We have an order from an integrator who is setting up a lunar sand field for a university group. They need a planetary rover prototype: four wheels, all steered, with an arm and a high aerial. It has to turn on the spot and drive sideways, do 0.8 m/s on the flat, and manage short climbs on 20° sand. It must stay put there if someone hits the stop or the power dies. With one wheel on a 200 mm rock, the other three should still touch the ground. Leave 110 mm clear under the body. The arm should pick a 2 kg stone off the ground ahead of the wheels and reach 1.2 m from its shoulder, without dropping anything when power goes. The aerial needs to be 2.3 m up.

Two people lift it, so 45 kg at most. With the arm folded and wheels straight it has to stand on a 1.1 m square trailer bay; the aerial may stick up. Their field kit is 22.2 V and they have a 25.2 V, 8 A charger, which should plug in without opening the rover. Plan on 350 W working load for 0.8 h. It's dry sand, so IP20 will do, but keep grit off gears and electronics. They'll service it on site with hex keys.

We're building one this year. Parts and outside work should stay under €30,000, and I won't pay for tooling. We have lathes, mills, saws, a press brake, welding, a composites bench and an electronics bench. Our suppliers do casting, moulding, cutting, printing, gears, plating and circuit boards.

## Design

**What the sand field asks**

At the 45 kg limit the rover weighs 45 × 9.81 = 441 N. I let one wheel carry half of that, 221 N, and triple it for a drop off a rock: 662 N. A 20° slope pulls back with 441 × sin 20° = 151 N.

**Keeping four wheels down**

1. **Two rockers and a differential bar.** A rigid chassis lifts a wheel on the 200 mm rock. Springs would let the body sink as the arm reaches out. Here each side is a rocker with 750 mm between its wheels. The rock tilts one rocker by asin(200/750) = 15.5°, and the bar halves that at the body. Rocks under opposite corners use the full 15.5°, inside the ±25° stops.

2. **The bar goes under the belly.** A bevel differential would need a shaft across the electronics bay. The bar costs clearance instead: its end bolts hang 131 mm above the ground, below the 185 mm belly. An arm stretched forward tips the body with about 60 N·m (estimate). The 147 mm levers turn that into 60/0.147 = 408 N at the bar's post.

3. **Rocker tubes are 32 × 2 mm 6061.** At the outer bolt hole in the rocker block, 662 N × 290 mm on 1,039 mm³ gives 185 MPa, against about 240 MPa proof. The wheel's 120 mm offset twists the tube too and adds 30 MPa of shear, which makes 192 MPa together. Fatigue at the hole's edge from repeated drops still has to be worked out. A 25 × 2 tube would see 249 MPa even undrilled. Carbon would save only part of the four tubes' 0.7 kg, and bolts crush it.

**A wheel that drives and turns sideways**

4. **The motor sits inside the hub.** With ±90° of steering, shafts from the body are impractical. Hanging the wheel on the gearmotor's 8 mm shaft would give 662 N × 36 mm / 50.3 mm³ = 474 MPa. So two 50 × 65 × 7 bearings run on a housing round the 42 mm motor, and the shaft carries only torque.

5. **Steering is geared 50:20.** The axis passes through the middle of the tread. Turning a 150 mm tread on the spot takes about 0.7 × 221 N × 0.15 m / 4 = 5.8 N·m. The gearmotor alone peaks at 4.5 N·m; geared, it gives 10.7. Standing beside the kingpin, it also leaves a 13 mm bore for the drive lead.

6. **Two 4 mm plates make each fork.** They are laser-cut and curve over the tyre, so no casting or welding jig is needed for one rover.

**Holding a stone at arm's length**

7. **The arm uses bought strain wave actuators.** The stone asks 2 × 9.81 × 1.343 = 26 N·m at the shoulder, the outboard actuators 15, and the links about 9 (estimate). A wheel gearmotor would need another 13:1 stage, with its backlash. Each actuator brings its bearing, brake and encoder. To protect the €30,000, only the arm gets them; wheels and steering have brushed planetary motors.

| Axis | Need, N·m | Rated / peak, N·m |
|---|---|---|
| Drive, 20° | 4.2 before sand drag | 3.8 / 9.9 |
| Steering | 5.8 | 3.7 / 10.7 |
| Yaw, on a 20° side slope | 17 | 15 / 25 |
| Shoulder | 50 | 60 / 100 |
| Elbow | 23 (estimate) | 35 / 60 |
| Wrist bend | 4.6 (estimate) | 7 / 11 |
| Roll, stone 50 mm off centre | 1 | 7 / 11 |
| Grip | 47 N per tip | 7 / 11 |

The yaw bearing takes 90 N·m of tilt against the arm's 50. The grip comes from 7 N·m shared by two fingers, 74 mm from their pivots.

**A body that the site can open**

8. **Slotted 20 mm rails sit between 4 mm side plates.** A welded box would need machining after welding to line up the pivots. The rails need only sawing and tapping.

9. **Two 22.2 V, 8 Ah packs lie low in the middle.** They hold 355 Wh; 350 W for 0.8 h takes 280. A fused socket on the front hatch charges them in place.

10. **Each corner has its own motor board.** One 6 mm cable with power and bus runs along each rocker tube, instead of separate motor, encoder and sensor leads.

11. **The stop drops a run line.** That line feeds the contactor and the wheel brakes and enables every drive. When it falls, springs set all ten brakes. The wheels hold 0.1 N·m × 71 / 0.110 m × 4 = 258 N against 151 N.

12. **The mast is two 16 × 1 mm tubes on a ferrule.** It stands at the right rear corner. The aerial's base is 2.57 m up and its tip 2.71 m.

**Making one without tooling**

- Turned: hubs, motor housings, kingpins, pivot housings and shafts, spacers. Bearing seats are cut in one chucking where the shape allows.
- Milled: knuckles, fork heads, rocker blocks, arm cradles, wrist bracket, palm.
- Laser-cut: fork plates, side plates, floor, decks, tray, fingers; also ABS panels, rubber and foam. Only the pack strap is bent.
- Printed in PA12 powder: tyres, rims, shrouds, covers, jaws, mast fittings. Shapes are free, and most shells are 2 to 2.6 mm thick.
- Sawn: tubes and rails. Hobbed: steering gears (7075, hard anodised) and pinions (C45).
- Etched and assembled: four motor boards and one power board.
- Bought: motors, actuators, bearings, rod ends, packs, switchgear, computer, radio, cameras, aerial, glands and screws.

**Assembly and service**

1. Fit housings, bearings and shafts to the side plates.
2. Slide the slot nuts into the rails. Join rails, tray, posts and rear panel to one plate, add the floor, then close with the other plate.
3. Build hubs and knuckles on the bench and join them with the fork plates.
4. Hang the bar under the belly. Bolt the levers into the rocker blocks and the tubes into blocks and knuckles, inject epoxy in a jig, and screw the rockers to their shafts.
5. Fit the links and adjust them until the body is level.
6. Fit packs, hatch, cables and lid, then arm and mast.
7. Zero the steering with the wheels raised, and test the stop and brakes.

For service, four M5 screws free the lid and four M3 the pack strap. The split glands pass leads with their plugs on.

**Check against the brief**

- Turn on the spot, drive sideways: met, ±90° at every wheel. A wheel that carries half the weight needs more than the rated steering torque, so it can be turned only briefly.
- 0.8 m/s: met, 80 rpm × π × 0.22 m = 0.92 m/s at 22.2 V.
- 20° climb: to be tested. Peak thrust is 360 N, but the rated 138 N is below the 151 N needed, so climbs must be short. How long the motors stand that overload must first be worked out from their heating.
- Staying put on 20°: brakes met; the tyres' grip in sand is to be tested.
- 200 mm rock: met, 15.5° at worst against 25°.
- 110 mm under the body: met, 131 mm. The motor mounts beside the wheels hang lower, at 72 mm.
- 2 kg stone from the ground: reach met, about 0.4 m ahead of the front tyres; the elbow comes down to 0.68 m, and forearm and hand are 0.75 m long. Grip missed for a round stone: at 2.6 g/cm³ it is 114 mm across, so against the palm its middle lies 86 mm from the finger pivots, past the 80 mm fingers. They must be made longer.
- 1.2 m reach: met, 1.34 m in a straight line. Ahead, the shoulder's stop keeps the upper arm 25° above level, which leaves 1.29 m measured level, or 1.24 m at the shoulder's own height. The upper tube's bending alone drops the hand about 18 mm at full reach.
- Nothing dropped without power: to be tested. Every arm actuator has a spring-applied brake, but its holding torque is still to be confirmed with the supplier.
- Aerial at 2.3 m: met, 2.57 m.
- 45 kg: met on paper. An early estimate was 35 kg, my tally is nearer 40 kg, and it must be weighed.
- 1.1 m square: met, 1.00 × 0.91 m.
- 22.2 V and charger: met for voltage and current; 16 Ah takes about 2 h at 8 A. The buyer must still tell us the charger's plug type.
- 350 W for 0.8 h: met on pack capacity; to be tested.
- IP20 and grit: to be tested. Steering gears, finger gears and electronics are covered, not sealed. Bare finger gears would run in the sand that the hand reaches into, so a printed cover stands on the palm, its wall 2 mm clear of their teeth and its two screw posts 0.8 mm. Each finger leaves it by a slot: opened 60°, the finger's edge comes 20 × sin 6.9° = 2.4 mm behind its pivot at the cover's wall, and the slot reaches 4 mm. A closed finger leaves about 23 × 9 mm of its slot open beside the teeth, so some sand can still get in. The palm's deck closes the gears from below. It reaches 23 mm round both pivots, because 11 mm at the following finger would leave the rim of its 18 mm gear open.
- Hex keys on site: met for lid and packs while the rover has power. The folded arm lies 3 mm above the lid, so it must be raised first, and that needs power. On a dead rover one person must hold the arm while another takes out the six M5 screws between upright and shoulder; then it is drawn off and swung up by hand, which is still to be rehearsed. About 20° is enough to lift out the 50 mm packs; much further, the hand strikes the arm base, because the braked elbow stays folded. Hex keys don't do for everything: wheel bearings need circlip pliers, and links, kingpins and pivots need spanners.
- One rover, no tooling: met.
- €30,000: not costed. Quotes must come in before ordering, the six actuators' first. Brushed wheel motors, flat laser parts, stock rails and printed shells serve it.

Weak spots still open: steering has no brake, so the supplier must say what its gearmotors hold unpowered; the bar's bearings run where sand reaches them, and need a cover; a stone can jam in the 3 mm between fork and lugs, which must be widened; full-reach work on side slopes exceeds the yaw's rated torque, so its limit, set at 15 of the actuator's 60 N·m, must rise above 17 once the arm's strength sideways is worked out; and adding slot nuts later means taking off a side plate.

design.py (build123d, millimetres) builds the pieces and their assembly, and ends with product, the parts list, where each made piece names the folder of its shop programs. Its other words: bodies: what moves as one, the first standing still; joins: how the copies of a body hold; joints: a tree, each at 0 in the pose drawn; stops: copies that meet at the end of a range; loops: pins that close a linkage; couples: gears, screws, belts and cables; rolls: how it runs on the floor; cables: drawn only; order: each copy with the way it comes from, and how far; show: about six seconds of the product at work; along: threaded on before the wire is fixed; yearly: how many are made in a year; spec: the ratings, loads, sizes and flows of such a product; drives: what moves each axis; tools: tool points with their payload. Part 1 of 4:

FILE: design.py
"""Four-wheel-steered planetary rover: rocker suspension with a differential bar, folding arm and antenna mast."""

import functools
import math

from build123d import *


# ---- Chassis: x to the right, y forward, origin on the floor under the rocker axis
WHEELBASE, TRACK = 750, 760
ROCKER_X, ROCKER_Z, ROCKER_SWING = 260, 296, 25
CORNERS = {"rear right": (1, -1, 18), "front right": (1, 1, 0), "front left": (-1, 1, 0), "rear left": (-1, -1, 0)}  # side, end, steering angle
STEER_RANGE = 90
LEAD = 0.5  # lead-in chamfer
PLATE, SHEET, FLOOR_T, EAR_T = 4, 3, 2, 7
PITCH = {3: 0.5, 4: 0.7, 5: 0.8, 6: 1, 8: 1.25, 20: 1.5}
CLEAR = {3: 3.4, 4: 4.5, 5: 5.5, 6: 6.6, 8: 8.4}
FITTED = 5.2  # for the M5 cross bolts that clock tubes and levers
SINK = 2.24  # ISO 10642 head, times the thread
GLAND, GLAND_BORE = 20, 10  # M20 x 1.5, split, so that a lead goes through its hole with the plug on
SLIP, PRESS = 0.03, -0.02  # of a reamed hole, over a pilot or pin
TUBE_PLAY, GLUE_HOLE = 0.3, 3  # a socket takes stock tube; epoxy is injected round it while the link lies in a jig


def ring(radius, count, start=0):
    """Points evenly spaced on a circle."""
    return [polar(radius, start + 360 * k / count) for k in range(count)]


def polar(radius, degrees):
    return radius * math.cos(math.radians(degrees)), radius * math.sin(math.radians(degrees))


def grid(xs, ys):
    return [(x, y) for x in xs for y in ys]


def both(v):
    return -v, v


# ---- Wheel: z along the axle, outward from the middle of the tread; x down
AXLE_Z, DRUM_R, WHEEL_W, RIM_R = 110, 96, 150, 68
TYRE_WALL, RIM_WALL = 2.6, 2.6
LUGS, LUG_T, LUG_SLANT, LUG_MID, LUG_PHASE = 7, 8, 24, 20, -30
TYRE_SCREWS = [(side * 90 / LUGS + 360 * k / LUGS, side * 55) for side in (-1, 1) for k in range(LUGS)]  # angle, z
TYRE_SEAT = DRUM_R - 1
SPOKES, SPOKE_W, WEB_Z, WEB_T = 6, 13, 50, 9
WHEEL_BEARING = (50, 65, 7)  # 6810
WHEEL_BEARING_Z = (-74, 27)
HUB_END, HUB_FLANGE_D, DISC_BOSS_D, DISC_END = 44, 88, 24, 63
RIM_SCREWS = ring(39, SPOKES)
MOTOR_D, MOTOR_FACE, MOTOR_L, MOTOR_PILOT, MOTOR_SHAFT, MOTOR_KEY = 42, 36, 142, 25, 8, 3  # 42 mm planetary gearmotor face, with brake and encoder on its rear
MOTOR_SCREWS = ring(17.5, 4, 45)
HOUSING_END, COLLAR_END, CLIP_GROOVE = 40, -77, (47, 2.15)  # groove for DIN 471 50 x 2
CLIP_BACK, CLIP_LUG, CLIP_ROOM = 5.1, 6.9, 62  # the circlip's widths b and a, and the bore that turns round its lugs
MOUNT_Z, MOUNT_T, MOUNT_HOLES = -99, 24, both(17)
MOUNT_SCREWS = ring(29, 4)
CAP_D = 68

# ---- Fork and knuckle: x outward from the steering axis, y toward the rocker pivot, z from the floor
FORK_GAP, FORK_W, FORK_TOP, FORK_BEND = 70, 34, 263, (70, 28)
HEAD_X, HEAD_HOLES = (-30, 24), (-20, 14)
HEAD_WAY, HEAD_POCKET, HEAD_POCKETS = (14, 24), (18, 26), grid([-3], both(23))  # the drive lead's way and two lightening holes
SPACER_D, SPACER_AT = 10, [(-85, 229), (MOUNT_Z, 165)]
KINGPIN_D, KINGPIN_BORE, KINGPIN_FLANGE, KINGPIN_TOP, RING_SEAT = 20, 13, (44, 5), 333, 17  # the bore passes the drive lead's two plugs in turn
LOCKNUT_H = 9.6  # GUK 20 x 1, with its nylon insert
KINGPIN_SCREWS = ring(17, 4, 45)
MODULE, GEAR_TEETH, PINION_TEETH, BACKLASH = 1.5, 50, 20, 0.1
GEAR_Z, GEAR_W, GEAR_CBORE, GEAR_HUB = 266, 9, 4.5, 46
PAN_Z, PAN_T, PAN_END = FORK_TOP + 1, 1.2, -54
STEER_MOTOR_Y = MODULE * (GEAR_TEETH + PINION_TEETH) / 2
STEER_MOTOR_D, STEER_MOTOR_L, STEER_PILOT = 36, 72, 22  # 36 mm planetary gearmotor face
STEER_SCREWS, RED_CAP_SCREWS = ring(14, 4, 45), ring(11, 2)
FLANGE_D, FLANGE_T, FLANGE_SCREWS, PINION_WAY = 49, 4, ring(21.5, 3, 90), 35
KING_BEARING = (20, 37, 9)  # 6904
DECK_Z, DECK_T, KNUCKLE_TOP, BOSS_D, LIP = 276, 8, 316, 52, 2
KING_BEARING_Z = (DECK_Z + LIP, KNUCKLE_TOP - KING_BEARING[2])
STOP_R, STOP_PIN, STOP_OVER = 29, (4, 12), 3
RETAINER_SCREWS, SENSOR_H, SENSOR_CBORE, RING, RING_SCREW = ring(22.5, 4, 45), 14, 4, (32, 5), (3, 6)
OFFSET = TRACK / 2 - ROCKER_X
SOCKET, SOCKET_Y, SOCKET_BOLTS, SOCKET_GLUE = 40, (-24, 36), (-4, 22), 9
DECK_OUTLINE = [(0, 0, 41), (0, STEER_MOTOR_Y, 26), (-104, 32, 4), (-104, -20, 4)]
SHROUD_WALL, SHROUD_FOOT, SHROUD_SCREWS, SHROUD_TOP, TOWER_TOP, RED_CAP_W = 2, 4, [(25, 36), (-42, 50), (-45, -28)], 355, 333, 42
BOARD_AT, STANDOFF_H, BOARD_T = (-63, 4), 6, 1.6
MOTOR_BOARD, MOTOR_BOARD_HOLES = (64, 52), grid(both(28), both(22))
MOTOR_BOARD_PLUGS = {"supply": (-25, 0), "steering": (0, 20), "drive": (-2, -20), "encoder": (10, -21), "sensor": (27, 0)}
CORNER_CABLE = (-84, 308)  # x and z where the corner's cable leaves the shroud

# ---- Rocker: z along the pivot axis, outward from the tubes; x down
TUBE_D, TUBE_WALL, TUBE_START, TUBE_L = 32, 2, 33, 360
ROCKER_TIES = (160, 240)
BLOCK_L, HUB_D, HUB_FACE, BLOCK_BOLTS = 200, 62, 27, (55, 85)
BLOCK_GLUE = grid([0], both(50) + both(70))
HUB_SCREWS, HUB_CBORE = ring(15, 4), 7
FOOT_X, FOOT_W, NECK_W, FOOT_HOLES = (38, 64), 64, 41, both(21)
LEVER_D, LEVER_L, LEVER_TOP, LEVER_BOLT, LEVER_FLAT = 16, 147, 26, 51, 4
PIVOT_BEARING, PIVOT_BEARING_Z = (20, 42, 12), (-88, -44)  # 6004, sealed
PIVOT_FLANGE_Z, PIVOT_PILOT, PIVOT_END, PIVOT_SPIGOT = -30, (16, 4), -100, 46
PIVOT_SCREWS, PIVOT_STOP_R, PIVOT_PIN, PIVOT_PIN_DEPTH = ring(29, 4, 45), 26, (6, 24), 18
BALL_W, ROD_END_L, LINK_L, LINK_D, LINK_THREAD, LINK_BODY = 12, 36, 170, 12, 18, 86  # M8 rod ends
BALL_X, BALL_Z = ROCKER_X + LEVER_FLAT + BALL_W / 2, ROCKER_Z - LEVER_L
BAR_T, BAR_Z = 6, BALL_Z + BALL_W / 2
BAR_BEARING, BAR_SCREWS, POST_SCREWS, POST_FLANGE = (12, 28, 8), ring(19, 4, 45), ring(30, 2), 5  # 6001, sealed

# ---- Body
BODY_W, REAR, FRONT, BELLY, TOP = 350, -275, 185, 185, 347
PROFILE, PROFILE_BORE, SLOT_W, SLOT_DEPTH = 20, 4.2, 6.2, 6.1  # 20 x 20 profile, slot 6
RAIL_L = BODY_W - 2 * PLATE
LOW_Z, HIGH_Z = BELLY + FLOOR_T + PROFILE / 2, TOP - SHEET - PROFILE / 2
END_Y, SEAM_Y = (REAR + PROFILE / 2, FRONT - PROFILE / 2), 35
ARM_RAILS = (SEAM_Y + PROFILE / 2, END_Y[1])
LOW_RAILS, HIGH_RAILS = (END_Y[0], -LINK_L, *ARM_RAILS), (END_Y[0], SEAM_Y - PROFILE / 2, *ARM_RAILS)
POST_X, POST_L, POST_HOLES_Z = (RAIL_L - PROFILE) / 2, HIGH_Z - LOW_Z - PROFILE, (230, 300)
PANEL_T, PANEL_GRIP, PANEL_Z = 6, 5, (LOW_Z + HIGH_Z) / 2
SIDE_GLANDS = [(y, 300) for y in both(62)]
FLOOR_SCREWS = grid(both(140), (END_Y[0], *ARM_RAILS))
LID_SCREWS, FRONT_SCREWS = grid(both(140), HIGH_RAILS[:2]), grid(both(125), (LOW_Z, HIGH_Z))
TRAY_Z, TRAY_SIZE, TRAY_Y = LOW_Z + PROFILE / 2, (330, 410), -45
TRAY_WINDOWS = [((-48, 48), (14, 62)), ((-157, -118), (-158, -35)), ((118, 157), (-158, -60)), ((-157, 52), (-240, -182)), ((-28, 72), (82, 118)), ((-146, -72), (44, 82)), ((72, 146), (36, 70)),
                ((78, 157), (130, 152)), ((-128, -62), (102, 142)), ((80, 130), (-230, -200))]
TRAY_SCREWS = grid(both(155), LOW_RAILS[1:3])
PACK, PACK_Y = (166, 64, 50), (-120, -48)
STRAP_W, STRAP_T, STRAP_X, STRAP_PAD, STRAP_SCREWS = 56, 2, 90, 3, grid(both(106), both(18))
PACK_Z, FRAME_WALL, PACK_PLAY, PACK_LINER = BELLY + FLOOR_T + STRAP_PAD, 2, 1.5, (50, 16, 2)  # soft packs vary and swell
POWER_BOARD, POWER_BOARD_AT, POWER_BOARD_HOLES = (120, 70), (0, 38), grid(both(55), both(30))
POWER_OUTLETS = [(-40 + 16 * k, 24) for k in range(6)]
POWER_PLUGS = {"supply": (-30, -26), "contactor": (-11, -26), "logic": (-53, -10), "bus": (-53, 12), "radio": (-44, -28), "stop": (10, -28), "restart": (24, -28), "coil": (40, -28)}
UNITS = {  # size, place on the tray, grams, what is bought
    "Computer": ((92, 62, 30), (-95, 122), 190, "single-board computer with CAN, relay output and inertial sensor, in a finned case, 5 V 15 W"),
    "Contactor": ((42, 42, 44), (115, 100), 180, "DC contactor 100 A, coil 24 V 3 W"),
    "Main fuse": ((46, 22, 20), (125, 15), 45, "MIDI fuse 40 A 32 V in its holder"),
    "Charge fuse": ((30, 14, 16), (30, 138), 12, "blade fuse 10 A 32 V in its holder"),
    "Pack sockets": ((24, 40, 18), (135, -30), 25, "two XT60 sockets in parallel on one base, 60 A"),
    "Radio": ((70, 50, 20), (105, -215), 110, "radio modem 2.4 GHz, 24 V 6 W"),
    "Logic converter": ((42, 58, 22), (-128, 5), 90, "DC-DC converter 24 V to 5 V 5 A"),
}
EAR = 6  # from a unit's case to its screw
HATCH_FITTINGS = {"Main switch": (-95, 285), "Restart button": (55, 285), "Charge socket": (105, 285)}
SWITCH_D, SWITCH_DEPTH, FRONT_CAMERA_Z, CAMERA, CAMERA_SCREWS = 22, 36, 290, (30, 30, 20), ring(10, 2)
STOP_X, STOP_BOX, STOP_TOP, STOP_EARS, STOP_CABLE_Z = -95, (60, 46, 58), 354, both(38), 306

# ---- Mast
MAST_AT, MAST_D, MAST_WALL, MAST_FOOT, MAST_L = (155, -293), 16, 1, 305, 1170
FERRULE_COLLAR, FERRULE_PLUG, BOND = 20, 50, 0.1
MAST_TOP = MAST_FOOT + 2 * MAST_L + FERRULE_COLLAR
SLEEVE_W, SLEEVE_Z, SLEEVE_L, SLEEVE_CABLE, SLEEVE_HOLES = 44, 388, 170, (13, -14), (40, 85, 130)
BRACKET_T, BRACKET_SCREWS, MAST_BOLT_Z = 10, [(MAST_AT[0] - 26, HIGH_Z), (POST_X, 290), (POST_X, 255)], 360
TONGUE_W, TONGUE_H, WIDE_WASHER = SLOT_W - 0.3, 1.7, (5.3, 15, 1.2)  # tongues in the profiles' slots take the mast's side moment
WHIP_Z, WHIP_TILT, WHIP_OFF, WHIP_L, WHIP_TURN, WHIP_THREAD = 2565, 10, 19, 150, 220, 9
MAST_TIES = [(1330, 270), (1625, 290), (2245, 320), (2440, 270)]  # height, and the side that the lead lies on

# ---- Arm
RISER_L, BASE_T = 260, 6
BASE_Z = TOP + PROFILE
YAW_Y, SHOULDER_Z, UPPER_X, UPPER_L, UPPER_SLOPE, FORE_L, FORE_SLOPE, HAND_SLOPE = 110, 432, 58, 595, 10, 555, 14.5, 5
BASE_SCREWS, BASE_GLANDS = grid(both(113), ARM_RAILS), [(-108, YAW_Y + y) for y in both(17)]
ARM_TUBE_D, ARM_TUBE_WALL, ARM_SOCKET_D, ARM_PIN = 25, 2, 32, (4, 32)
LARGE = dict(d=80, length=68, pilot=58, screws=ring(35, 8, 22.5), m=4, flange=52, proud=7, boss=20, bolts=ring(21, 6), bolt=5, pin=polar(21, 30), pin_d=4)
MEDIUM = dict(d=70, length=64, pilot=48, screws=ring(30, 8, 22.5), m=4, flange=40, proud=5, boss=14, bolts=ring(13, 6), bolt=5, pin=polar(13, 30), pin_d=3)
SMALL = dict(d=44, length=48, pilot=28, screws=ring(18.5, 6, 30), m=3, flange=26, proud=7, boss=8, bolts=ring(9.5, 4), bolt=4, pin=polar(9.5, 45), pin_d=3)
PILOT_H, BOSS_H, PIN_H, OUTPUT_DEPTH, UNIT_THREAD, PLUG_ANGLE = 2, 3, 4, 8, 11, 25
REAR_PILOT, REAR_SCREWS = 16, ring(14, 4, 45)  # the small one can be mounted by its rear too
# The links' ends: z along the output, x toward the tube, y down, origin where the two axes meet. Ribs: thickness and height; sides: their y at the socket's mouth
SHOULDER_END = dict(unit=LARGE, half=41, plate=5, rib=(4, 30), corner=9, length=90, mouth=132, sides=(-27, 27), posts=[(52, 0), (72, 0)])
ELBOW_END = dict(unit=MEDIUM, half=28, plate=4, rib=(4, 30), corner=9, length=100, mouth=132, sides=(-26, 29), posts=[(46, -2), (78, -14)])
WRIST_END = dict(unit=SMALL, half=13, plate=4, rib=(3, 24), corner=7, length=70, mouth=102, sides=(-30, 19), posts=[(34, 0), (52, -10)])
END_WALL, END_FOOT, END_RIM, SOCKET_FLOOR, COVER_WALL = 10, -17, 1.5, 2, 2
ARM_LEAD, HAND_LEAD, CAMERA_LEAD, LOOM_Y = 6, 4.5, 3, 21
ELBOW_SLOT_END, ELBOW_WAY, ELBOW_WAY_D = 5, (62, 10), 16  # the leads enter the elbow by a slot, and leave it by a hole that passes their plugs
SHOULDER_WAY, WRIST_WAYS = (58, 22), {"in": 9, "out": (36, -16)}  # open notches in the covers
TABLE_Z, TABLE_T = BASE_Z + LARGE["proud"], 10
UPRIGHT_X, UPRIGHT_T, UPRIGHT_W, UPRIGHT_SCREWS = UPPER_X + SHOULDER_END["half"] + LARGE["proud"], 12, 70, (-24, 0, 24)
ELBOW_HUB_D, ELBOW_FLAT, ELBOW_SPAN, ELBOW_TAIL, ELBOW_SOCKET, ELBOW_PIN = 38, 11, 21, 28, (25, 95), (MEDIUM["pin_d"], 12)
ELBOW_GAP = UPPER_X - ELBOW_END["half"] - MEDIUM["proud"] - ELBOW_FLAT
GREEN_L, LOOM_STRAP, FORE_TIES = 28, 265, [(130, 284), (355, 210), (415, 190)]  # along the link, and the side that the leads lie on
WRIST_X, WRIST_LEG, WRIST_REACH, WRIST_H = WRIST_END["half"] + SMALL["proud"], 8, 35, SMALL["d"]
ROLL_Y = WRIST_REACH + SMALL["length"]
PALM_Y, PALM_BACK, PALM_FOOT, GRIP_Z, PALM_T = ROLL_Y + SMALL["proud"], 6, -15, 16, 5
FINGER_MODULE, FINGER_TEETH, FINGER_T, FINGER_L, GRIP_RANGE, JAW_TIP, PAD_T, LINING_W = 2, 16, 6, 80, 60, 12, 2, 24
FINGER_X, FINGER_Y, FINGER_Z = FINGER_MODULE * FINGER_TEETH / 2, PALM_Y + PALM_BACK + SMALL["d"] / 2 + 1, GRIP_Z + SMALL["proud"]
FINGER_PIN, FINGER_BUSH, FINGER_BOSS = (8, 10), 12, (14, 7)  # shoulder screw ISO 7379, its bush, and the boss that it is screwed into
JAW_H, JAW_X = 2 * FINGER_Z, FINGER_X - PAD_T - 0.1
JAW = [(-8, 25), (-8, 50), (JAW_X, FINGER_L - JAW_TIP), (JAW_X, FINGER_L), (3, FINGER_L), (-18, 55), (-18, 25)]  # hooked, so that the jaws draw a stone against the palm
JAW_SCREWS = [(-13, 31), (-12.5, 51), (6, 72)]
GUARD_Y, GUARD_W, GUARD_H, GUARD_SCREWS = FINGER_Y + 26.5, 16, 36, [(3, FINGER_Y + 21.5), (11, FINGER_Y + 13)]
FINGER_COVER_FOOT, FINGER_COVER_SCREWS = 4, [(0, FINGER_Y + v) for v in both(17)]
CAMERA_Y, CAMERA_Z, SADDLE_T, SADDLE_SCREWS, HOOD_W, HOOD_T = 72, 38, 6, grid(both(8), [WRIST_REACH - WRIST_LEG / 2]), 42, 5

# ---- Turned sections: diameter, z, and a chamfer where the corner is broken
_bore, _outer, _wide = WHEEL_BEARING
_clip = WHEEL_BEARING_Z[1] + _wide
_collar = MOUNT_Z + MOUNT_T / 2
MOTOR_HOUSING = [(MOTOR_D + 3, -107, LEAD), (_bore - 0.03, -107, LEAD), (_bore - 0.03, _collar), (70, _collar, LEAD), (70, COLLAR_END, LEAD), (54, COLLAR_END), (54, WHEEL_BEARING_Z[0]), (_bore, WHEEL_BEARING_Z[0]),
                 (_bore, HOUSING_END, LEAD), (MOTOR_PILOT + 0.05, HOUSING_END), (MOTOR_PILOT + 0.05, MOTOR_FACE), (MOTOR_D + 1, MOTOR_FACE), (MOTOR_D + 1, MOTOR_FACE - 12), (MOTOR_D + 3, MOTOR_FACE - 16)]
WHEEL_HUB = [(60, COLLAR_END + 1), (70, COLLAR_END + 1, LEAD), (70, _clip), (HUB_FLANGE_D, _clip, LEAD), (HUB_FLANGE_D, HUB_END, LEAD), (_outer, HUB_END, LEAD), (_outer, WHEEL_BEARING_Z[0]), (60, WHEEL_BEARING_Z[0])]
DRIVE_DISC = [(MOTOR_SHAFT + 0.02, HUB_END, LEAD), (CLIP_ROOM, HUB_END), (CLIP_ROOM, _clip), (_outer - 0.05, _clip, 0.3), (_outer - 0.05, HUB_END), (HUB_FLANGE_D, HUB_END, LEAD), (HUB_FLANGE_D, WEB_Z, LEAD), (DISC_BOSS_D, WEB_Z),
              (DISC_BOSS_D, DISC_END, 1), (MOTOR_SHAFT + 0.02, DISC_END)]
_nut = KNUCKLE_TOP + 11
KINGPIN = [(KINGPIN_BORE, FORK_TOP - KINGPIN_FLANGE[1], LEAD), (KINGPIN_FLANGE[0] - 0.04, FORK_TOP - KINGPIN_FLANGE[1], LEAD), (KINGPIN_FLANGE[0] - 0.04, FORK_TOP, LEAD), (KINGPIN_D, FORK_TOP), (KINGPIN_D, _nut, 0.7),
           (RING_SEAT - 0.05, _nut), (RING_SEAT - 0.05, KINGPIN_TOP, LEAD), (KINGPIN_BORE, KINGPIN_TOP, LEAD)]
GEAR_BLANK = [(KINGPIN_D + 0.02, FORK_TOP, LEAD), (GEAR_HUB, FORK_TOP), (GEAR_HUB, GEAR_Z), (MODULE * (GEAR_TEETH + 2), GEAR_Z), (MODULE * (GEAR_TEETH + 2), GEAR_Z + GEAR_W), (25, GEAR_Z + GEAR_W), (25, KING_BEARING_Z[0]),
              (KINGPIN_D + 0.02, KING_BEARING_Z[0], LEAD)]
PINION_BLANK = [(MOTOR_SHAFT + 0.03, GEAR_Z, LEAD), (MODULE * (PINION_TEETH + 2), GEAR_Z), (MODULE * (PINION_TEETH + 2), GEAR_Z + GEAR_W), (MOTOR_SHAFT + 0.03, GEAR_Z + GEAR_W, LEAD)]
_deck = DECK_Z + DECK_T
MOTOR_FLANGE = [(STEER_PILOT + 0.05, _deck - FLANGE_T), (FLANGE_D - 0.04, _deck - FLANGE_T, LEAD), (FLANGE_D - 0.04, _deck), (STEER_PILOT + 0.05, _deck, LEAD)]
_bore, _outer, _wide = PIVOT_BEARING
_face, _wall = PIVOT_BEARING_Z[1] + _wide, BODY_W / 2 - ROCKER_X
PIVOT_SHAFT = [(10, PIVOT_END), (_bore, PIVOT_END, 0.7), (_bore, _face), (26, _face), (26, PIVOT_FLANGE_Z), (HUB_D, PIVOT_FLANGE_Z, LEAD), (HUB_D, -SOCKET / 2, LEAD), (PIVOT_PILOT[0] - 0.03, -SOCKET / 2),
               (PIVOT_PILOT[0] - 0.03, PIVOT_PILOT[1] - SOCKET / 2, LEAD), (10, PIVOT_PILOT[1] - SOCKET / 2)]
PIVOT_HOUSING = [(_outer, _wall - 4, LEAD), (PIVOT_SPIGOT, _wall - 4, LEAD), (PIVOT_SPIGOT, _wall), (70, _wall, LEAD), (70, _wall + 15, LEAD), (HUB_D, _wall + 15), (HUB_D, _face, LEAD), (_outer, _face, LEAD),
                 (_outer, PIVOT_BEARING_Z[1]), (37, PIVOT_BEARING_Z[1]), (37, PIVOT_BEARING_Z[0] + _wide), (_outer, PIVOT_BEARING_Z[0] + _wide)]
PIVOT_SLEEVE = [(_bore + 0.1, PIVOT_BEARING_Z[0] + _wide), (26, PIVOT_BEARING_Z[0] + _wide, 0.3), (26, PIVOT_BEARING_Z[1], 0.3), (_bore + 0.1, PIVOT_BEARING_Z[1])]  # between the inner rings
LEVER = [(0, -LEVER_L - 11), (LEVER_D - 0.03, -LEVER_L - 11, 1), (LEVER_D - 0.03, -LEVER_TOP, LEAD), (0, -LEVER_TOP)]
_end = LINK_BODY / 2 + LINK_THREAD
LINK_ROD = [(0, -_end), (8, -_end, 0.8), (8, -LINK_BODY / 2), (LINK_D, -LINK_BODY / 2, LEAD), (LINK_D, LINK_BODY / 2, LEAD), (8, LINK_BODY / 2), (8, _end, 0.8), (0, _end)]
LINK_RELIEF = (6.2, 2)
_bore, _outer, _wide = BAR_BEARING
_low, _high = BAR_Z + BAR_T, BAR_Z + BAR_T + 2 * _wide
BAR_POST = [(0, _low - 13), (8, _low - 13, 0.8), (8, _low + 0.2), (_bore, _low + 0.2, LEAD), (_bore, _high), (16, _high), (16, BELLY - POST_FLANGE), (76, BELLY - POST_FLANGE, LEAD), (76, BELLY, LEAD), (0, BELLY)]
POST_RELIEF = (6.2, 1.8)
BAR_HUB = [(_outer, _low, LEAD), (48, _low, LEAD), (48, _high + LIP, LEAD), (24, _high + LIP), (24, _high), (_outer, _high)]
ELBOW_HUB = [(0, 5 - ELBOW_TAIL), (26, 5 - ELBOW_TAIL), (26, -ELBOW_TAIL, LEAD), (ELBOW_HUB_D, -ELBOW_TAIL, 1), (ELBOW_HUB_D, ELBOW_SPAN + 2), (ARM_SOCKET_D, 32), (ARM_SOCKET_D, ELBOW_SOCKET[1], 1),
             (ARM_TUBE_D + TUBE_PLAY, ELBOW_SOCKET[1], LEAD), (ARM_TUBE_D + TUBE_PLAY, ELBOW_SOCKET[0]), (0, ELBOW_SOCKET[0])]
_bore = MEDIUM["boss"]
ELBOW_SPACER = [(_bore + SLIP, 0, LEAD), (MEDIUM["flange"] - 1, 0, LEAD), (MEDIUM["flange"] - 1, ELBOW_GAP, LEAD), (_bore, ELBOW_GAP), (_bore, ELBOW_GAP + BOSS_H, LEAD), (8, ELBOW_GAP + BOSS_H), (8, BOSS_H + 1), (_bore + SLIP, BOSS_H + 1)]
_plug, _end = MAST_D - 2 * MAST_WALL - BOND, FERRULE_COLLAR / 2 + FERRULE_PLUG
FERRULE = [(0, -_end), (_plug, -_end, LEAD), (_plug, -FERRULE_COLLAR / 2), (18, -FERRULE_COLLAR / 2, LEAD), (18, FERRULE_COLLAR / 2, LEAD), (_plug, FERRULE_COLLAR / 2), (_plug, _end, LEAD), (0, _end)]
FORK_SPACER = [(0, -FORK_GAP / 2), (SPACER_D, -FORK_GAP / 2, LEAD), (SPACER_D, FORK_GAP / 2, LEAD), (0, FORK_GAP / 2)]


def spacer_section(bearing, places, wall):
    """The sleeve between the outer rings of two bearings."""
    d, low, high = bearing[1] - 0.1, places[0] + bearing[2], places[1]
    return [(d - 2 * wall, low), (d, low, 0.3), (d, high, 0.3), (d - 2 * wall, high)]


WHEEL_SPACER, KING_SPACER = spacer_section(WHEEL_BEARING, WHEEL_BEARING_Z, 1.6), spacer_section(KING_BEARING, KING_BEARING_Z, 2)
KING_SLEEVE = [(KINGPIN_D + 0.1, KING_SPACER[0][1]), (25, KING_SPACER[0][1], 0.3), (25, KING_BEARING_Z[1], 0.3), (KINGPIN_D + 0.1, KING_BEARING_Z[1])]  # between the inner rings


# ======== Features that the pieces share
UP, DOWN = (Align.CENTER, Align.CENTER, Align.MIN), (Align.CENTER, Align.CENTER, Align.MAX)


def face(origin, normal, x=None):
    """A face to work from, with its z out of the material."""
    return Plane(origin, x_dir=x or ((0, 1, 0) if abs(normal[0]) > 0.5 else (1, 0, 0)), z_dir=normal)


def top(z):
    return Plane.XY.offset(z)


def under(z):
    """A face that looks down. Its y runs the other way: see flipped()."""
    return face((0, 0, z), (0, 0, -1))


def behind(on, depth):
    """The far face of a wall."""
    return Plane(on.offset(-depth).origin, x_dir=on.x_dir, z_dir=-on.z_dir)


def flipped(points):
    return [(x, -y) for x, y in points]


def corners(section):
    """A turned section as (radius, z), with its chamfers cut."""
    points, out = [Vector(p[0] / 2, p[1]) for p in section], []
    for k, (p, given) in enumerate(zip(points, section)):
        ends = [p + (q - p).normalized() * given[2] for q in (points[k - 1], points[(k + 1) % len(points)])] if len(given) > 2 else [p]
        out += [(e.X, e.Y) for e in ends]
    return out


def drawn(points, radius=0):
    """A closed outline through the points."""
    with BuildSketch() as sketch:
        with BuildLine():
            Polyline(*points, close=True)
        make_face()
        if radius:
            fillet(sketch.vertices(), radius)
    return sketch.sketch


def turn(section, mode=Mode.ADD, on=Plane.XY):
    """Revolves a section about the z of a plane."""
    revolve(on.location * (Plane.XZ * drawn(corners(section))), Axis(on.origin, on.z_dir), mode=mode)


def hull(circles, grow=0):
    """The outline of a belt round circles (x, y, radius), given anticlockwise."""
    ways = [math.atan2(b[1] - a[1], b[0] - a[0]) - math.acos((a[2] - b[2]) / math.dist(a[:2], b[:2])) for a, b in zip(circles, circles[1:] + circles[:1])]
    at = lambda c, way: (c[0] + (c[2] + grow) * math.cos(way), c[1] + (c[2] + grow) * math.sin(way))
    with BuildSketch() as sketch:
        with BuildLine():
            for k, c in enumerate(circles):
                ThreePointArc(at(c, ways[k - 1]), at(c, ways[k - 1] + (ways[k] - ways[k - 1]) % math.tau / 2), at(c, ways[k]))
                Line(at(c, ways[k]), at(circles[(k + 1) % len(circles)], ways[k]))
        make_face()
    return sketch.sketch


def rounded(x, y, radius=0):
    """A rectangle between the limits x and y."""
    return drawn([(x[0], y[0]), (x[1], y[0]), (x[1], y[1]), (x[0], y[1])], radius)


def slab(outline, low, high, mode=Mode.ADD, on=Plane.XY):
    """Extrudes an outline between two heights."""
    extrude(on.offset(low) * outline, amount=high - low, dir=on.z_dir, mode=mode)


def boss(d, low, high, at=((0, 0),), on=Plane.XY, mode=Mode.ADD):
    with Locations(on.offset(low)), Locations(*at):
        Cylinder(d / 2, high - low, align=UP, mode=mode)


def holes(on, points, d, depth, mouth=0):
    """Flat-bottomed holes into a face; mouth is the diameter of a 90 degree countersink or lead-in."""
    with Locations(on), Locations(*points):
        Cylinder(d / 2, depth, align=DOWN, mode=Mode.SUBTRACT)
        if mouth:
            Cone(d / 2, mouth / 2, (mouth - d) / 2, align=DOWN, mode=Mode.SUBTRACT)


def seat(on, d, depth, at=((0, 0),)):
    holes(on, at, d, depth, d + 2 * LEAD)


def sunk(on, points, m, depth):
    holes(on, points, CLEAR[m], depth, SINK * m)


def tapped(on, points, m, depth):
    """Blind tapped holes: the thread, and the tap drill three pitches deeper."""
    holes(on, points, m, depth)
    holes(on, points, m - PITCH[m], depth + 3 * PITCH[m])


def key_top(shaft):
    """From the axis to the bottom of a hub's keyway for a 3 mm key, DIN 6885."""
    return shaft / 2 + 1.4


def keyway(shaft, key, low, high):
    slab(rounded((0, key_top(shaft)), both(key / 2 + 0.01)), low, high, Mode.SUBTRACT)


def arc_slot(radius, middle, swing, width):
    with BuildSketch() as sketch:
        SlotArc(Edge.make_three_point_arc(*(polar(radius, middle + a) for a in (-swing, 0, swing))), width)
    return sketch.sketch


def gear(module, teeth, backlash, pressure=20, phase=0):
    """Involute spur teeth, the first one at the angle phase."""
    pitch, alpha = module * teeth / 2, math.radians(pressure)
    base, root, tip = pitch * math.cos(alpha), pitch - 1.25 * module, pitch + module
    involute = lambda a: math.tan(a) - a
    half = lambda r: math.degrees((math.pi * module / 2 - backlash) / (2 * pitch) + involute(alpha) - involute(math.acos(min(base / r, 1))))
    flank = (max(base, root), pitch, tip)
    with BuildSketch() as sketch:
        with BuildLine():
            for mid in (phase + 360 * k / teeth for k in range(teeth)):
                for side in (-1, 1):
                    ThreePointArc(*(polar(r, mid + side * half(r)) for r in flank))
                    if base > root:
                        Line(polar(root, mid + side * half(base)), polar(base, mid + side * half(base)))
                ThreePointArc(*(polar(tip, mid + side * half(tip)) for side in (-1, 0, 1)))
                ThreePointArc(polar(root, mid + half(root)), polar(root, mid + 180 / teeth), polar(root, mid + 360 / teeth - half(root)))
        make_face()
    return sketch.sketch


def turned(section):
    with BuildPart() as part:
        turn(section)
    return part.part


def tube(d, wall, length):
    with BuildPart() as part:
        boss(d, 0, length)
        holes(top(length), [(0, 0)], d - 2 * wall, length)
    return part.part


def plate(outline, thickness, *patterns):
    """A flat piece with patterns (diameter, points) of through holes."""
    with BuildPart() as part:
        slab(outline, 0, thickness)
        for d, points in patterns:
            holes(top(thickness), points, d, thickness)
    return part.part


def disc(d):
    with BuildSketch() as sketch:
        Circle(d / 2)
    return sketch.sketch


def radial(angle, radius, z):
    """A face on a cylinder about z."""
    return face((*polar(radius, angle), z), (*polar(1, angle), 0), (0, 0, 1))


# ======== Wheel and hub drive
def make_tyre():
    """A drum with slanted lugs from either edge in turn. Turned over, it fits the same rim with its chevrons reversed."""
    half, inner, bore = WHEEL_W / 2, 2 * (DRUM_R - TYRE_WALL), 2 * RIM_R + 0.5
    length = 2 * (half - LUG_MID) / math.cos(math.radians(LUG_SLANT))
    with BuildPart() as tyre:
        for side, start in ((-1, LUG_PHASE), (1, LUG_PHASE + 180 / LUGS)):
            with PolarLocations(DRUM_R, LUGS, start), Locations(Pos(0, 0, side * LUG_MID) * Rot(side * LUG_SLANT, 0, 0) * Pos(0, 0, side * LUG_T / 2)):
                Box(2 * (AXLE_Z - DRUM_R) + 2, LUG_T, length + LUG_T)
        boss(2 * AXLE_Z, -half, half, mode=Mode.INTERSECT)
        boss(2 * DRUM_R, -half, half)
        holes(top(half), [(0, 0)], inner, WHEEL_W)
        for z in (-half, -TYRE_WALL / 2, half - TYRE_WALL):  # side walls
            boss(inner + 1, z, z + TYRE_WALL)
        with Locations(*(radial(a, DRUM_R - 1, z) for a, z in TYRE_SCREWS)):
            Cylinder(5.5, DRUM_R - RIM_R + 2, align=DOWN)
        holes(top(half), [(0, 0)], bore, WHEEL_W)
        with Locations(*(radial(a, DRUM_R, z) for a, z in TYRE_SCREWS)):
            CounterBoreHole(CLEAR[4] / 2, 4.5, DRUM_R - TYRE_SEAT, DRUM_R - RIM_R + 1)
    return tyre.part


def make_rim():
    half, inner, boss_h = WHEEL_W / 2, 2 * (RIM_R - RIM_WALL), 13
    with BuildPart() as rim:
        turn([(inner, -half), (2 * RIM_R, -half, 1), (2 * RIM_R, half, 1), (inner, half)])
        with Locations(top(WEB_Z)), PolarLocations((RIM_R - 2) / 2, SPOKES):
            Box(RIM_R - 2, SPOKE_W, WEB_T, align=UP)
        boss(56, WEB_Z, WEB_Z + WEB_T)
        with Locations(*(radial(a, RIM_R - 1, z) for a, z in TYRE_SCREWS)):  # screw bosses
            Cylinder(5, boss_h - 1, align=DOWN)
        with Locations(*(radial(a, RIM_R, z) for a, z in TYRE_SCREWS)):
            Cylinder(1.65, boss_h + 1, align=DOWN, mode=Mode.SUBTRACT)
        seat(under(WEB_Z), DISC_BOSS_D + 0.4, WEB_T)
        holes(top(WEB_Z + WEB_T), RIM_SCREWS, CLEAR[4], WEB_T)
    return rim.part


def make_wheel_hub():
    with BuildPart() as hub:
        turn(WHEEL_HUB)
        holes(top(HUB_END), RIM_SCREWS, 4, 10)
    return hub.part


def make_wheel_spacer():
    return turned(WHEEL_SPACER)


def make_drive_disc():
    """Closes the hub, clamps the outer rings and takes the motor's torque by its key."""
    with BuildPart() as drive:
        turn(DRIVE_DISC)
        holes(top(WEB_Z), RIM_SCREWS, CLEAR[4], WEB_Z - HUB_END)
        keyway(MOTOR_SHAFT, MOTOR_KEY, HUB_END, DISC_END)
    return drive.part


def groove(d, width, z):
    turn([(d, z), (d + 4, z), (d + 4, z + width), (d, z + width)], Mode.SUBTRACT)


def make_motor_housing():
    with BuildPart() as housing:
        turn(MOTOR_HOUSING)
        groove(*CLIP_GROOVE, WHEEL_BEARING_Z[1] + WHEEL_BEARING[2])
        sunk(top(HOUSING_END), MOTOR_SCREWS, 4, HOUSING_END - MOTOR_FACE)
        holes(top(COLLAR_END), MOUNT_SCREWS, 4, COLLAR_END - MOUNT_Z - MOUNT_T / 2)
    return housing.part


def make_motor_mount():
    half, high, low, belly = FORK_GAP / 2, -34, 26, 38
    with BuildPart() as mount:
        with BuildSketch(top(MOUNT_Z)) as outline:
            with BuildLine():
                Polyline((low, half), (high, half), (high, -half), (low, -half))
                ThreePointArc((low, -half), (belly, 0), (low, half))
            make_face()
            fillet(outline.vertices().group_by(Axis.X)[0], 6)
        extrude(amount=MOUNT_T / 2, both=True)
        seat(top(MOUNT_Z + MOUNT_T / 2), WHEEL_BEARING[0], MOUNT_T)
        holes(top(MOUNT_Z + MOUNT_T / 2), MOUNT_SCREWS, CLEAR[4], MOUNT_T)
        for side in (-1, 1):
            tapped(face((0, side * half, MOUNT_Z), (0, side, 0)), grid(MOUNT_HOLES, [0]), 5, 9)
    return mount.part


def make_motor_cap():
    return plate(disc(CAP_D), PLATE, (CLEAR[4], MOUNT_SCREWS), (GLAND, [(0, 0)]))


# ======== Fork and steering
FORK_SCREWS = [(x, FORK_TOP - FORK_W / 2) for x in HEAD_HOLES] + [(MOUNT_Z, AXLE_Z + z) for z in MOUNT_HOLES]


def make_fork_plate():
    outer, inner, foot, chin = MOUNT_Z - FORK_W / 2, MOUNT_Z + FORK_W / 2, AXLE_Z + MOUNT_HOLES[0], FORK_TOP - FORK_W
    with BuildSketch() as outline:
        with BuildLine():
            FilletPolyline((HEAD_X[1], FORK_TOP), (outer, FORK_TOP), (outer, foot), radius=FORK_BEND[0])
            ThreePointArc((outer, foot), (MOUNT_Z, foot - FORK_W / 2), (inner, foot))
            FilletPolyline((inner, foot), (inner, chin), (HEAD_X[1], chin), radius=FORK_BEND[1])
            Line((HEAD_X[1], chin), (HEAD_X[1], FORK_TOP))
        make_face()
        fillet(outline.vertices().group_by(Axis.X)[-1], 4)
    return plate(outline.sketch, PLATE, (CLEAR[5], FORK_SCREWS), (CLEAR[4], SPACER_AT))


def make_fork_spacer():
    with BuildPart() as spacer:
        turn(FORK_SPACER)
        for end in (top(FORK_GAP / 2), under(-FORK_GAP / 2)):
            tapped(end, [(0, 0)], 4, 10)
    return spacer.part


def make_fork_head():
    chin, (way_w, way_h) = FORK_TOP - FORK_W, HEAD_WAY
    with BuildPart() as head:
        slab(rounded(HEAD_X, both(FORK_GAP / 2), 4), chin, FORK_TOP)
        seat(top(FORK_TOP), *KINGPIN_FLANGE)
        holes(top(FORK_TOP), [(0, 0)], KINGPIN_BORE, FORK_W)
        slab(hull([(0, 0, way_w / 2), (HEAD_X[0] - way_w, 0, way_w / 2)]), chin, chin + way_h, Mode.SUBTRACT)
        holes(under(chin), HEAD_POCKETS, *HEAD_POCKET)
        tapped(top(FORK_TOP - KINGPIN_FLANGE[1]), KINGPIN_SCREWS, 4, 11)
        for side in (-1, 1):
            tapped(face((0, side * FORK_GAP / 2, FORK_TOP - FORK_W / 2), (0, side, 0)), grid(HEAD_HOLES, [0]), 5, 9)
    return head.part


def make_kingpin():
    """Hollow for the drive lead; M20 x 1 under its top for the locknut."""
    with BuildPart() as pin:
        turn(KINGPIN)
        holes(top(FORK_TOP), KINGPIN_SCREWS, CLEAR[4], KINGPIN_FLANGE[1])
    return pin.part


def make_king_spacer():
    return turned(KING_SPACER)


def make_king_sleeve():
    return turned(KING_SLEEVE)


def make_steering_gear():
    with BuildPart() as wheel:
        turn(GEAR_BLANK)
        slab(gear(MODULE, GEAR_TEETH, BACKLASH), FORK_TOP, KING_BEARING_Z[0], Mode.INTERSECT)
        holes(top(GEAR_Z + GEAR_W), KINGPIN_SCREWS, CLEAR[4], GEAR_Z + GEAR_W - FORK_TOP)
        holes(top(GEAR_Z + GEAR_W), KINGPIN_SCREWS, 7.5, GEAR_CBORE)
        holes(top(GEAR_Z + GEAR_W), [(0, -STOP_R)], STOP_PIN[0] - 0.02, GEAR_W)
    return wheel.part


def make_pinion():
    with BuildPart() as pinion:
        turn(PINION_BLANK)
        slab(gear(MODULE, PINION_TEETH, BACKLASH), GEAR_Z, GEAR_Z + GEAR_W, Mode.INTERSECT)
        keyway(MOTOR_SHAFT, MOTOR_KEY, GEAR_Z, GEAR_Z + GEAR_W)
    return pinion.part


BOARD_POSTS = [(BOARD_AT[0] + x, BOARD_AT[1] + y) for x, y in MOTOR_BOARD_HOLES]
FLANGE_HOLES = [(x, STEER_MOTOR_Y + y) for x, y in FLANGE_SCREWS]
SOCKET_X = (-OFFSET - SOCKET / 2, -OFFSET + SOCKET / 2)
SOCKET_DEPTH = SOCKET_Y[1] + TUBE_START + TUBE_L - WHEELBASE / 2


@functools.cache
def make_knuckle():
    """Reaches out from the rocker tube, and carries kingpin, steering motor and motor board."""
    deck = DECK_Z + DECK_T
    with BuildPart() as knuckle:
        with BuildSketch(top(DECK_Z)) as outline:
            add(hull(DECK_OUTLINE))
            add(rounded((SOCKET_X[0], -OFFSET / 2), SOCKET_Y, 4))
            fillet([v for v in outline.vertices() if abs(v.X - DECK_OUTLINE[2][0]) < 3], 10)
        extrude(amount=DECK_T)
        slab(rounded(SOCKET_X, SOCKET_Y, 4), deck, KNUCKLE_TOP)
        boss(BOSS_D, deck, KNUCKLE_TOP)
        seat(top(KNUCKLE_TOP), KING_BEARING[1], KNUCKLE_TOP - KING_BEARING_Z[0])
        holes(top(deck), [(0, 0)], 32, DECK_T)
        tapped(top(KNUCKLE_TOP), RETAINER_SCREWS, 3, 9)
        holes(top(deck), [(0, STEER_MOTOR_Y)], FLANGE_D, FLANGE_T)
        holes(top(deck), [(0, STEER_MOTOR_Y)], PINION_WAY, DECK_T)
        holes(top(deck), BOARD_POSTS + FLANGE_HOLES, 3, DECK_T)
        holes(top(deck), SHROUD_SCREWS, CLEAR[3], DECK_T)
        slab(arc_slot(STOP_R, -90, STEER_RANGE + STOP_OVER, STOP_PIN[0] + 1), DECK_Z, DECK_Z + 4, Mode.SUBTRACT)
        seat(face((-OFFSET, SOCKET_Y[1], ROCKER_Z), (0, 1, 0)), TUBE_D + TUBE_PLAY, SOCKET_DEPTH)
        holes(top(KNUCKLE_TOP), grid([-OFFSET], SOCKET_BOLTS), FITTED, SOCKET)
        holes(face((SOCKET_X[0], SOCKET_GLUE, ROCKER_Z), (-1, 0, 0)), [(0, 0)], GLUE_HOLE, SOCKET / 2)
    return knuckle.part


def mirrored(piece):
    with BuildPart() as other:
        add(piece)
        mirror(about=Plane.XZ, mode=Mode.REPLACE)
    return other.part


def make_knuckle_mirrored():
    return mirrored(make_knuckle())


def make_motor_flange():
    """Lifts out of the knuckle with the steering motor and its pinion"""
    with BuildPart() as flange:
        turn(MOTOR_FLANGE)
        holes(top(DECK_Z + DECK_T), STEER_SCREWS + FLANGE_SCREWS, CLEAR[3], FLANGE_T)
    return flange.part


@functools.cache
def make_gear_pan():
    """Closes the shroud from below, against sand from the wheel and against fingers"""
    with BuildPart() as pan:
        slab(rounded((PAN_END, OFFSET), both(OFFSET)), PAN_Z, PAN_Z + PAN_T)
        slab(rounded((PAN_END, PAN_END + 1.5), both(OFFSET)), PAN_Z, DECK_Z)
        slab(hull(DECK_OUTLINE), PAN_Z, DECK_Z, Mode.INTERSECT)
        boss(7, PAN_Z, DECK_Z, SHROUD_SCREWS)
        holes(top(DECK_Z), SHROUD_SCREWS, 2.3, 9)
        holes(under(PAN_Z), [(0, 0)], GEAR_HUB + 1.5, PAN_T)
    return pan.part


def make_gear_pan_mirrored():
    return mirrored(make_gear_pan())


def make_retainer():
    return plate(disc(BOSS_D), SHEET, (CLEAR[3], RETAINER_SCREWS), (33.5, [(0, 0)]))


@functools.cache
def make_shroud():
    wall, play, deck = SHROUD_WALL, 0.4, DECK_Z + DECK_T
    waist = [(0, 0, 30), (0, STEER_MOTOR_Y, 20), *DECK_OUTLINE[2:]]
    neck = [(0, 0, 26.5), (-4, 40, 13), (-66, 20, 6), (-66, -16, 6)]
    crown = [(0, 0, 7), (-4, 9, 5), (-36, 6, 4), (-36, -7, 4)]
    rows = [(PAN_Z, DECK_OUTLINE), (deck, DECK_OUTLINE), (KNUCKLE_TOP + 3, waist), (TOWER_TOP + 5, neck), (SHROUD_TOP, crown)]
    with BuildPart() as skin:
        loft([top(z) * hull(circles, play + wall) for z, circles in rows], ruled=True)
        boss(STEER_MOTOR_D + 8, deck, TOWER_TOP, [(0, STEER_MOTOR_Y)])
    with BuildPart() as shroud:
        add(skin.part)
        loft([top(z - drop) * hull(circles, play) for (z, circles), drop in zip(rows, (1, 0, wall, wall, wall))], ruled=True, mode=Mode.SUBTRACT)
        boss(9, deck, SHROUD_TOP + 1, SHROUD_SCREWS)
        add(skin.part, mode=Mode.INTERSECT)
        holes(under(deck), flipped(SHROUD_SCREWS), CLEAR[3], SHROUD_FOOT)
        boss(6.4, deck + SHROUD_FOOT, 360, SHROUD_SCREWS, mode=Mode.SUBTRACT)
        holes(top(TOWER_TOP), [(0, STEER_MOTOR_Y)], STEER_MOTOR_D + 2, TOWER_TOP - deck)
        slab(rounded(both(RED_CAP_W / 2 + play), [STEER_MOTOR_Y + v for v in both(RED_CAP_W / 2 + play)], 6), TOWER_TOP, 360, Mode.SUBTRACT)
        slab(rounded((SOCKET_X[0], SOCKET_X[1] + play), (SOCKET_Y[0] - play, STEER_MOTOR_Y)), PAN_Z, KNUCKLE_TOP + play, Mode.SUBTRACT)
        slab(hull([(*CORNER_CABLE, 3.5), (CORNER_CABLE[0], PAN_Z, 3.5)]), -60, -32, Mode.SUBTRACT, Plane.XZ)  # it lifts off over the plugged cable
    return shroud.part


def make_shroud_mirrored():
    return mirrored(make_shroud())


def make_red_cap():
    """Covers the steering motor's encoder; z = 0 is the motor's rear face."""
    low = TOWER_TOP + 0.3 - DECK_Z - DECK_T - STEER_MOTOR_L
    with BuildPart() as cap:
        slab(rounded(both(RED_CAP_W / 2), both(RED_CAP_W / 2), 6), low, SHEET)
        chamfer(cap.edges().group_by(Axis.Z)[-1], 1.5)
        seat(under(low), STEER_MOTOR_D + 0.6, -low)
        holes(top(SHEET), RED_CAP_SCREWS, CLEAR[3], SHEET)
    return cap.part


def make_motor_board():
    return plate(rounded(both(MOTOR_BOARD[0] / 2), both(MOTOR_BOARD[1] / 2), 2), BOARD_T, (3.2, MOTOR_BOARD_HOLES))


# ======== Rockers and differential
TUBE_HOLES = [y - TUBE_START for y in (*BLOCK_BOLTS, *(WHEELBASE / 2 - v for v in SOCKET_BOLTS))]


def make_rocker_tube():
    with BuildPart() as rocker:
        add(tube(TUBE_D, TUBE_WALL, TUBE_L))
        holes(face((0, -TUBE_D / 2, 0), (0, -1, 0)), grid([0], TUBE_HOLES), FITTED, TUBE_D)
    return rocker.part


def make_rocker_block():
    half, foot, notch = SOCKET / 2, FOOT_W / 2, (FOOT_X[0] - SOCKET / 2) / 2
    with BuildPart() as block:
        with BuildSketch(top(-half)) as outline:
            Rectangle(SOCKET, BLOCK_L)
            Circle(HUB_D / 2)
            add(drawn([(0, -foot), (FOOT_X[1] - 8, -foot), (FOOT_X[1], 8 - foot), (FOOT_X[1], foot - 8), (FOOT_X[1] - 8, foot), (0, foot)]))
            for side in (-1, 1):
                add(hull([(half + notch, side * y, notch) for y in (NECK_W / 2 + notch, BLOCK_L)]), mode=Mode.SUBTRACT)
            fillet([v for v in outline.vertices() if abs(v.X + half) < 0.01 and abs(v.Y) < foot], notch)
        extrude(amount=SOCKET)
        turn([(0, half), (HUB_D, half), (HUB_D, HUB_FACE, 1), (0, HUB_FACE)])
        holes(top(HUB_FACE), HUB_SCREWS, CLEAR[6], HUB_FACE + half)
        holes(top(HUB_FACE), HUB_SCREWS, 11, HUB_CBORE)
        seat(under(-half), PIVOT_PILOT[0], PIVOT_PILOT[1] + 1)
        holes(top(half), grid([LEVER_BOLT], FOOT_HOLES), 8, SOCKET)
        holes(top(half), [(LEVER_BOLT, 0)], FITTED, SOCKET)
        holes(top(half), BLOCK_GLUE, GLUE_HOLE, half)
        seat(face((FOOT_X[1], 0, 0), (1, 0, 0)), LEVER_D, FOOT_X[1] - LEVER_TOP)
        for end in (-1, 1):
            seat(face((0, end * BLOCK_L / 2, 0), (0, end, 0)), TUBE_D + TUBE_PLAY, BLOCK_L / 2 - TUBE_START)
            holes(face((half, 0, 0), (1, 0, 0)), [(end * y, 0) for y in BLOCK_BOLTS], FITTED, SOCKET)
    return block.part

def make_pivot_shaft():
    """Its flange's slot runs on the stop pin; M20 x 1 at its end for the locknut."""
    with BuildPart() as shaft:
        turn(PIVOT_SHAFT)
        holes(top(-SOCKET / 2), HUB_SCREWS, 6, -SOCKET / 2 - PIVOT_FLANGE_Z)
        slab(arc_slot(PIVOT_STOP_R, 0, ROCKER_SWING, PIVOT_PIN[0] + 0.4), PIVOT_FLANGE_Z, -SOCKET / 2, Mode.SUBTRACT)
    return shaft.part


def make_pivot_sleeve():
    return turned(PIVOT_SLEEVE)


def make_pivot_housing():
    with BuildPart() as housing:
        turn(PIVOT_HOUSING)
        tapped(under(BODY_W / 2 - ROCKER_X), PIVOT_SCREWS, 5, 9)
        holes(top(PIVOT_BEARING_Z[1] + PIVOT_BEARING[2]), [(PIVOT_STOP_R, 0)], PIVOT_PIN[0] - 0.02, PIVOT_PIN_DEPTH + 2)
    return housing.part


def make_lever():
    """z = 0 is the rocker axis; the flat takes the rod end's ball."""
    side = face((LEVER_D / 2, 0, 0), (1, 0, 0))
    with BuildPart() as lever:
        turn(LEVER)
        slab(rounded((LEVER_FLAT, LEVER_D), both(LEVER_D)), -LEVER_L - 12, -LEVER_L + 16, Mode.SUBTRACT)
        holes(side, [(0, -LEVER_L)], 8, LEVER_D)
        holes(side, [(0, -LEVER_BOLT)], FITTED, LEVER_D)
    return lever.part


def make_link_rod():
    with BuildPart() as rod:
        turn(LINK_ROD)
        for z in (LINK_BODY / 2, -LINK_BODY / 2 - LINK_RELIEF[1]):
            groove(*LINK_RELIEF, z)
    return rod.part


def make_differential_bar():
    outline = hull([(BALL_X, 0, 12), (0, 0, 30), (-BALL_X, 0, 12), (0, 0, 30)])
    lightening = [(d, grid(both(x), [0])) for d, x in ((28, 65), (24, 110), (20, 150), (16, 190))]
    return plate(outline, BAR_T, (24, [(0, 0)]), (CLEAR[4], BAR_SCREWS), (CLEAR[8], grid(both(BALL_X), [0])), *lightening)


def make_bar_post():
    with BuildPart() as post:
        turn(BAR_POST)
        groove(*POST_RELIEF, BAR_POST[2][1] - POST_RELIEF[1])
        holes(top(BELLY), POST_SCREWS, CLEAR[5], POST_FLANGE)
    return post.part


def make_bar_hub():
    with BuildPart() as hub:
        turn(BAR_HUB)
        tapped(under(BAR_Z + BAR_T), BAR_SCREWS, 4, 12)
    return hub.part


# ======== Body
def profile_outline():
    """The 20 x 20 slotted section, as points."""
    half, lip, floor = PROFILE / 2, PROFILE / 2 - 1.8, PROFILE / 2 - SLOT_DEPTH
    side = [(half, -half + 1), (half, -SLOT_W / 2), (lip, -SLOT_W / 2), (lip, -5.5), (6.6, -5.5), (floor, -2.8)]
    side += [(x, -y) for x, y in reversed(side)]
    return [(x * c - y * s, x * s + y * c) for c, s in ((1, 0), (0, 1), (-1, 0), (0, -1)) for x, y in side]


def profile(length, tapped_ends=True, cross=()):
    with BuildPart() as rail:
        slab(drawn(profile_outline()), -length / 2, length / 2)
        holes(top(length / 2), [(0, 0)], PROFILE_BORE, length)
        for end in (top(length / 2), under(-length / 2)) if tapped_ends else ():
            holes(end, [(0, 0)], 5, 14)
        if cross:
            holes(face((0, -PROFILE / 2, 0), (0, -1, 0)), grid([0], cross), CLEAR[5], PROFILE)
    return rail.part


def make_cross_rail():
    return profile(RAIL_L)


def make_corner_post():
    return profile(POST_L, tapped_ends=False)


def make_riser():
    return profile(RISER_L, cross=both(BASE_SCREWS[-1][0]))


RAIL_ENDS = grid(LOW_RAILS, [LOW_Z]) + grid(HIGH_RAILS, [HIGH_Z])
POST_HOLES = grid(END_Y, POST_HOLES_Z)


def make_side_plate():
    """Drawn with the body's y and z as its x and y."""
    return plate(rounded((REAR, FRONT), (BELLY + FLOOR_T, TOP - SHEET), 1), PLATE, (CLEAR[5], RAIL_ENDS + POST_HOLES + [(y, ROCKER_Z + z) for y, z in PIVOT_SCREWS]), (PIVOT_SPIGOT + 0.2, [(0, ROCKER_Z)]), (GLAND, SIDE_GLANDS))


RADIO_GLAND = (105, 290)


def make_rear_panel():
    """Lies in the slots of rails and posts; drawn with the body's x and z."""
    outline = rounded(both(POST_X - PROFILE / 2 + PANEL_GRIP), [PANEL_Z + v for v in both(POST_L / 2 + PANEL_GRIP)], 2)
    return plate(outline, PANEL_T, (8, [(STOP_X, STOP_CABLE_Z)]), (GLAND, [RADIO_GLAND]))


def make_front_panel():
    """A hatch to the computer, with main switch, restart button and charge socket"""
    outline, camera = rounded(both(RAIL_L / 2), (BELLY + FLOOR_T, TOP - SHEET), 3), [(x, FRONT_CAMERA_Z + z) for x, z in CAMERA_SCREWS]
    return plate(outline, PLATE, (CLEAR[5], FRONT_SCREWS), (SWITCH_D + 0.4, list(HATCH_FITTINGS.values())), (CLEAR[3], camera), (10.6, [(0, FRONT_CAMERA_Z)]))


def make_floor():
    return plate(rounded(both(BODY_W / 2), (REAR, FRONT), 2), FLOOR_T, (CLEAR[5], FLOOR_SCREWS + [(x, y - LINK_L) for x, y in POST_SCREWS]))


def make_lid():
    return plate(rounded(both(BODY_W / 2), (REAR, SEAM_Y - 0.5), 2), PLATE, (CLEAR[5], LID_SCREWS))


def make_foredeck():
    with BuildPart() as deck:
        add(plate(rounded(both(BODY_W / 2), (SEAM_Y, FRONT), 2), SHEET, (CLEAR[5], BASE_SCREWS)))
        slab(rounded(both(RISER_L / 2 - 6), (ARM_RAILS[0] + PROFILE / 2, ARM_RAILS[1] - PROFILE / 2), 6), 0, SHEET, Mode.SUBTRACT)
    return deck.part


def unit_screws(name):
    size, (x, y) = UNITS[name][:2]
    return [(x + v, y) for v in both(size[0] / 2 + EAR)]


STRAP_Y = sum(PACK_Y) / 2
TRAY_POSTS = [(POWER_BOARD_AT[0] + x, POWER_BOARD_AT[1] + y) for x, y in POWER_BOARD_HOLES]
TRAY_TAPS = [(x, STRAP_Y + y) for x, y in STRAP_SCREWS] + [p for name in UNITS for p in unit_screws(name)]


def round_packs(places, gap):
    return rounded(both(PACK[0] / 2 + gap), (places[0] - PACK[1] / 2 - gap, places[-1] + PACK[1] / 2 + gap), 4 + gap)


def make_pack_frame():
    """Locates the packs, and keeps them off the tray's edge"""
    with BuildPart() as frame:
        slab(round_packs(PACK_Y, PACK_PLAY + FRAME_WALL), BELLY + FLOOR_T, TRAY_Z + SHEET + 1)
        for y in PACK_Y:
            slab(round_packs([y], PACK_PLAY), BELLY, TRAY_Z + PACK[2], Mode.SUBTRACT)
    return frame.part


def make_tray():
    """Carries the electronics and cools them"""
    with BuildPart() as tray:
        add(plate(rounded(both(TRAY_SIZE[0] / 2), [TRAY_Y + v for v in both(TRAY_SIZE[1] / 2)], 6), SHEET, (CLEAR[5], TRAY_SCREWS), (3, TRAY_POSTS + TRAY_TAPS)))
        slab(round_packs(PACK_Y, PACK_PLAY + FRAME_WALL + 0.3), 0, SHEET, Mode.SUBTRACT)
        for x, y in TRAY_WINDOWS:
            slab(rounded(x, y, 6), 0, SHEET, Mode.SUBTRACT)
    return tray.part


STRAP_H, STRAP_FOOT, STRAP_BEND, STRAP_HOLE = PACK_Z + PACK[2] + STRAP_PAD - TRAY_Z - SHEET, 114, 2.5, 3.8


def make_pack_strap():
    """A hat section that holds both packs down"""
    t = STRAP_T
    line = [(STRAP_FOOT, t / 2), (STRAP_X, t / 2), (STRAP_X, STRAP_H + t / 2)]
    with BuildPart() as strap:
        with BuildSketch(Plane.XZ):
            with BuildLine():
                FilletPolyline(*line, *((-x, z) for x, z in reversed(line)), radius=STRAP_BEND + t / 2)
            trace(line_width=t)
        extrude(amount=STRAP_W / 2, both=True)
        holes(top(t), STRAP_SCREWS, STRAP_HOLE, t)
    return strap.part
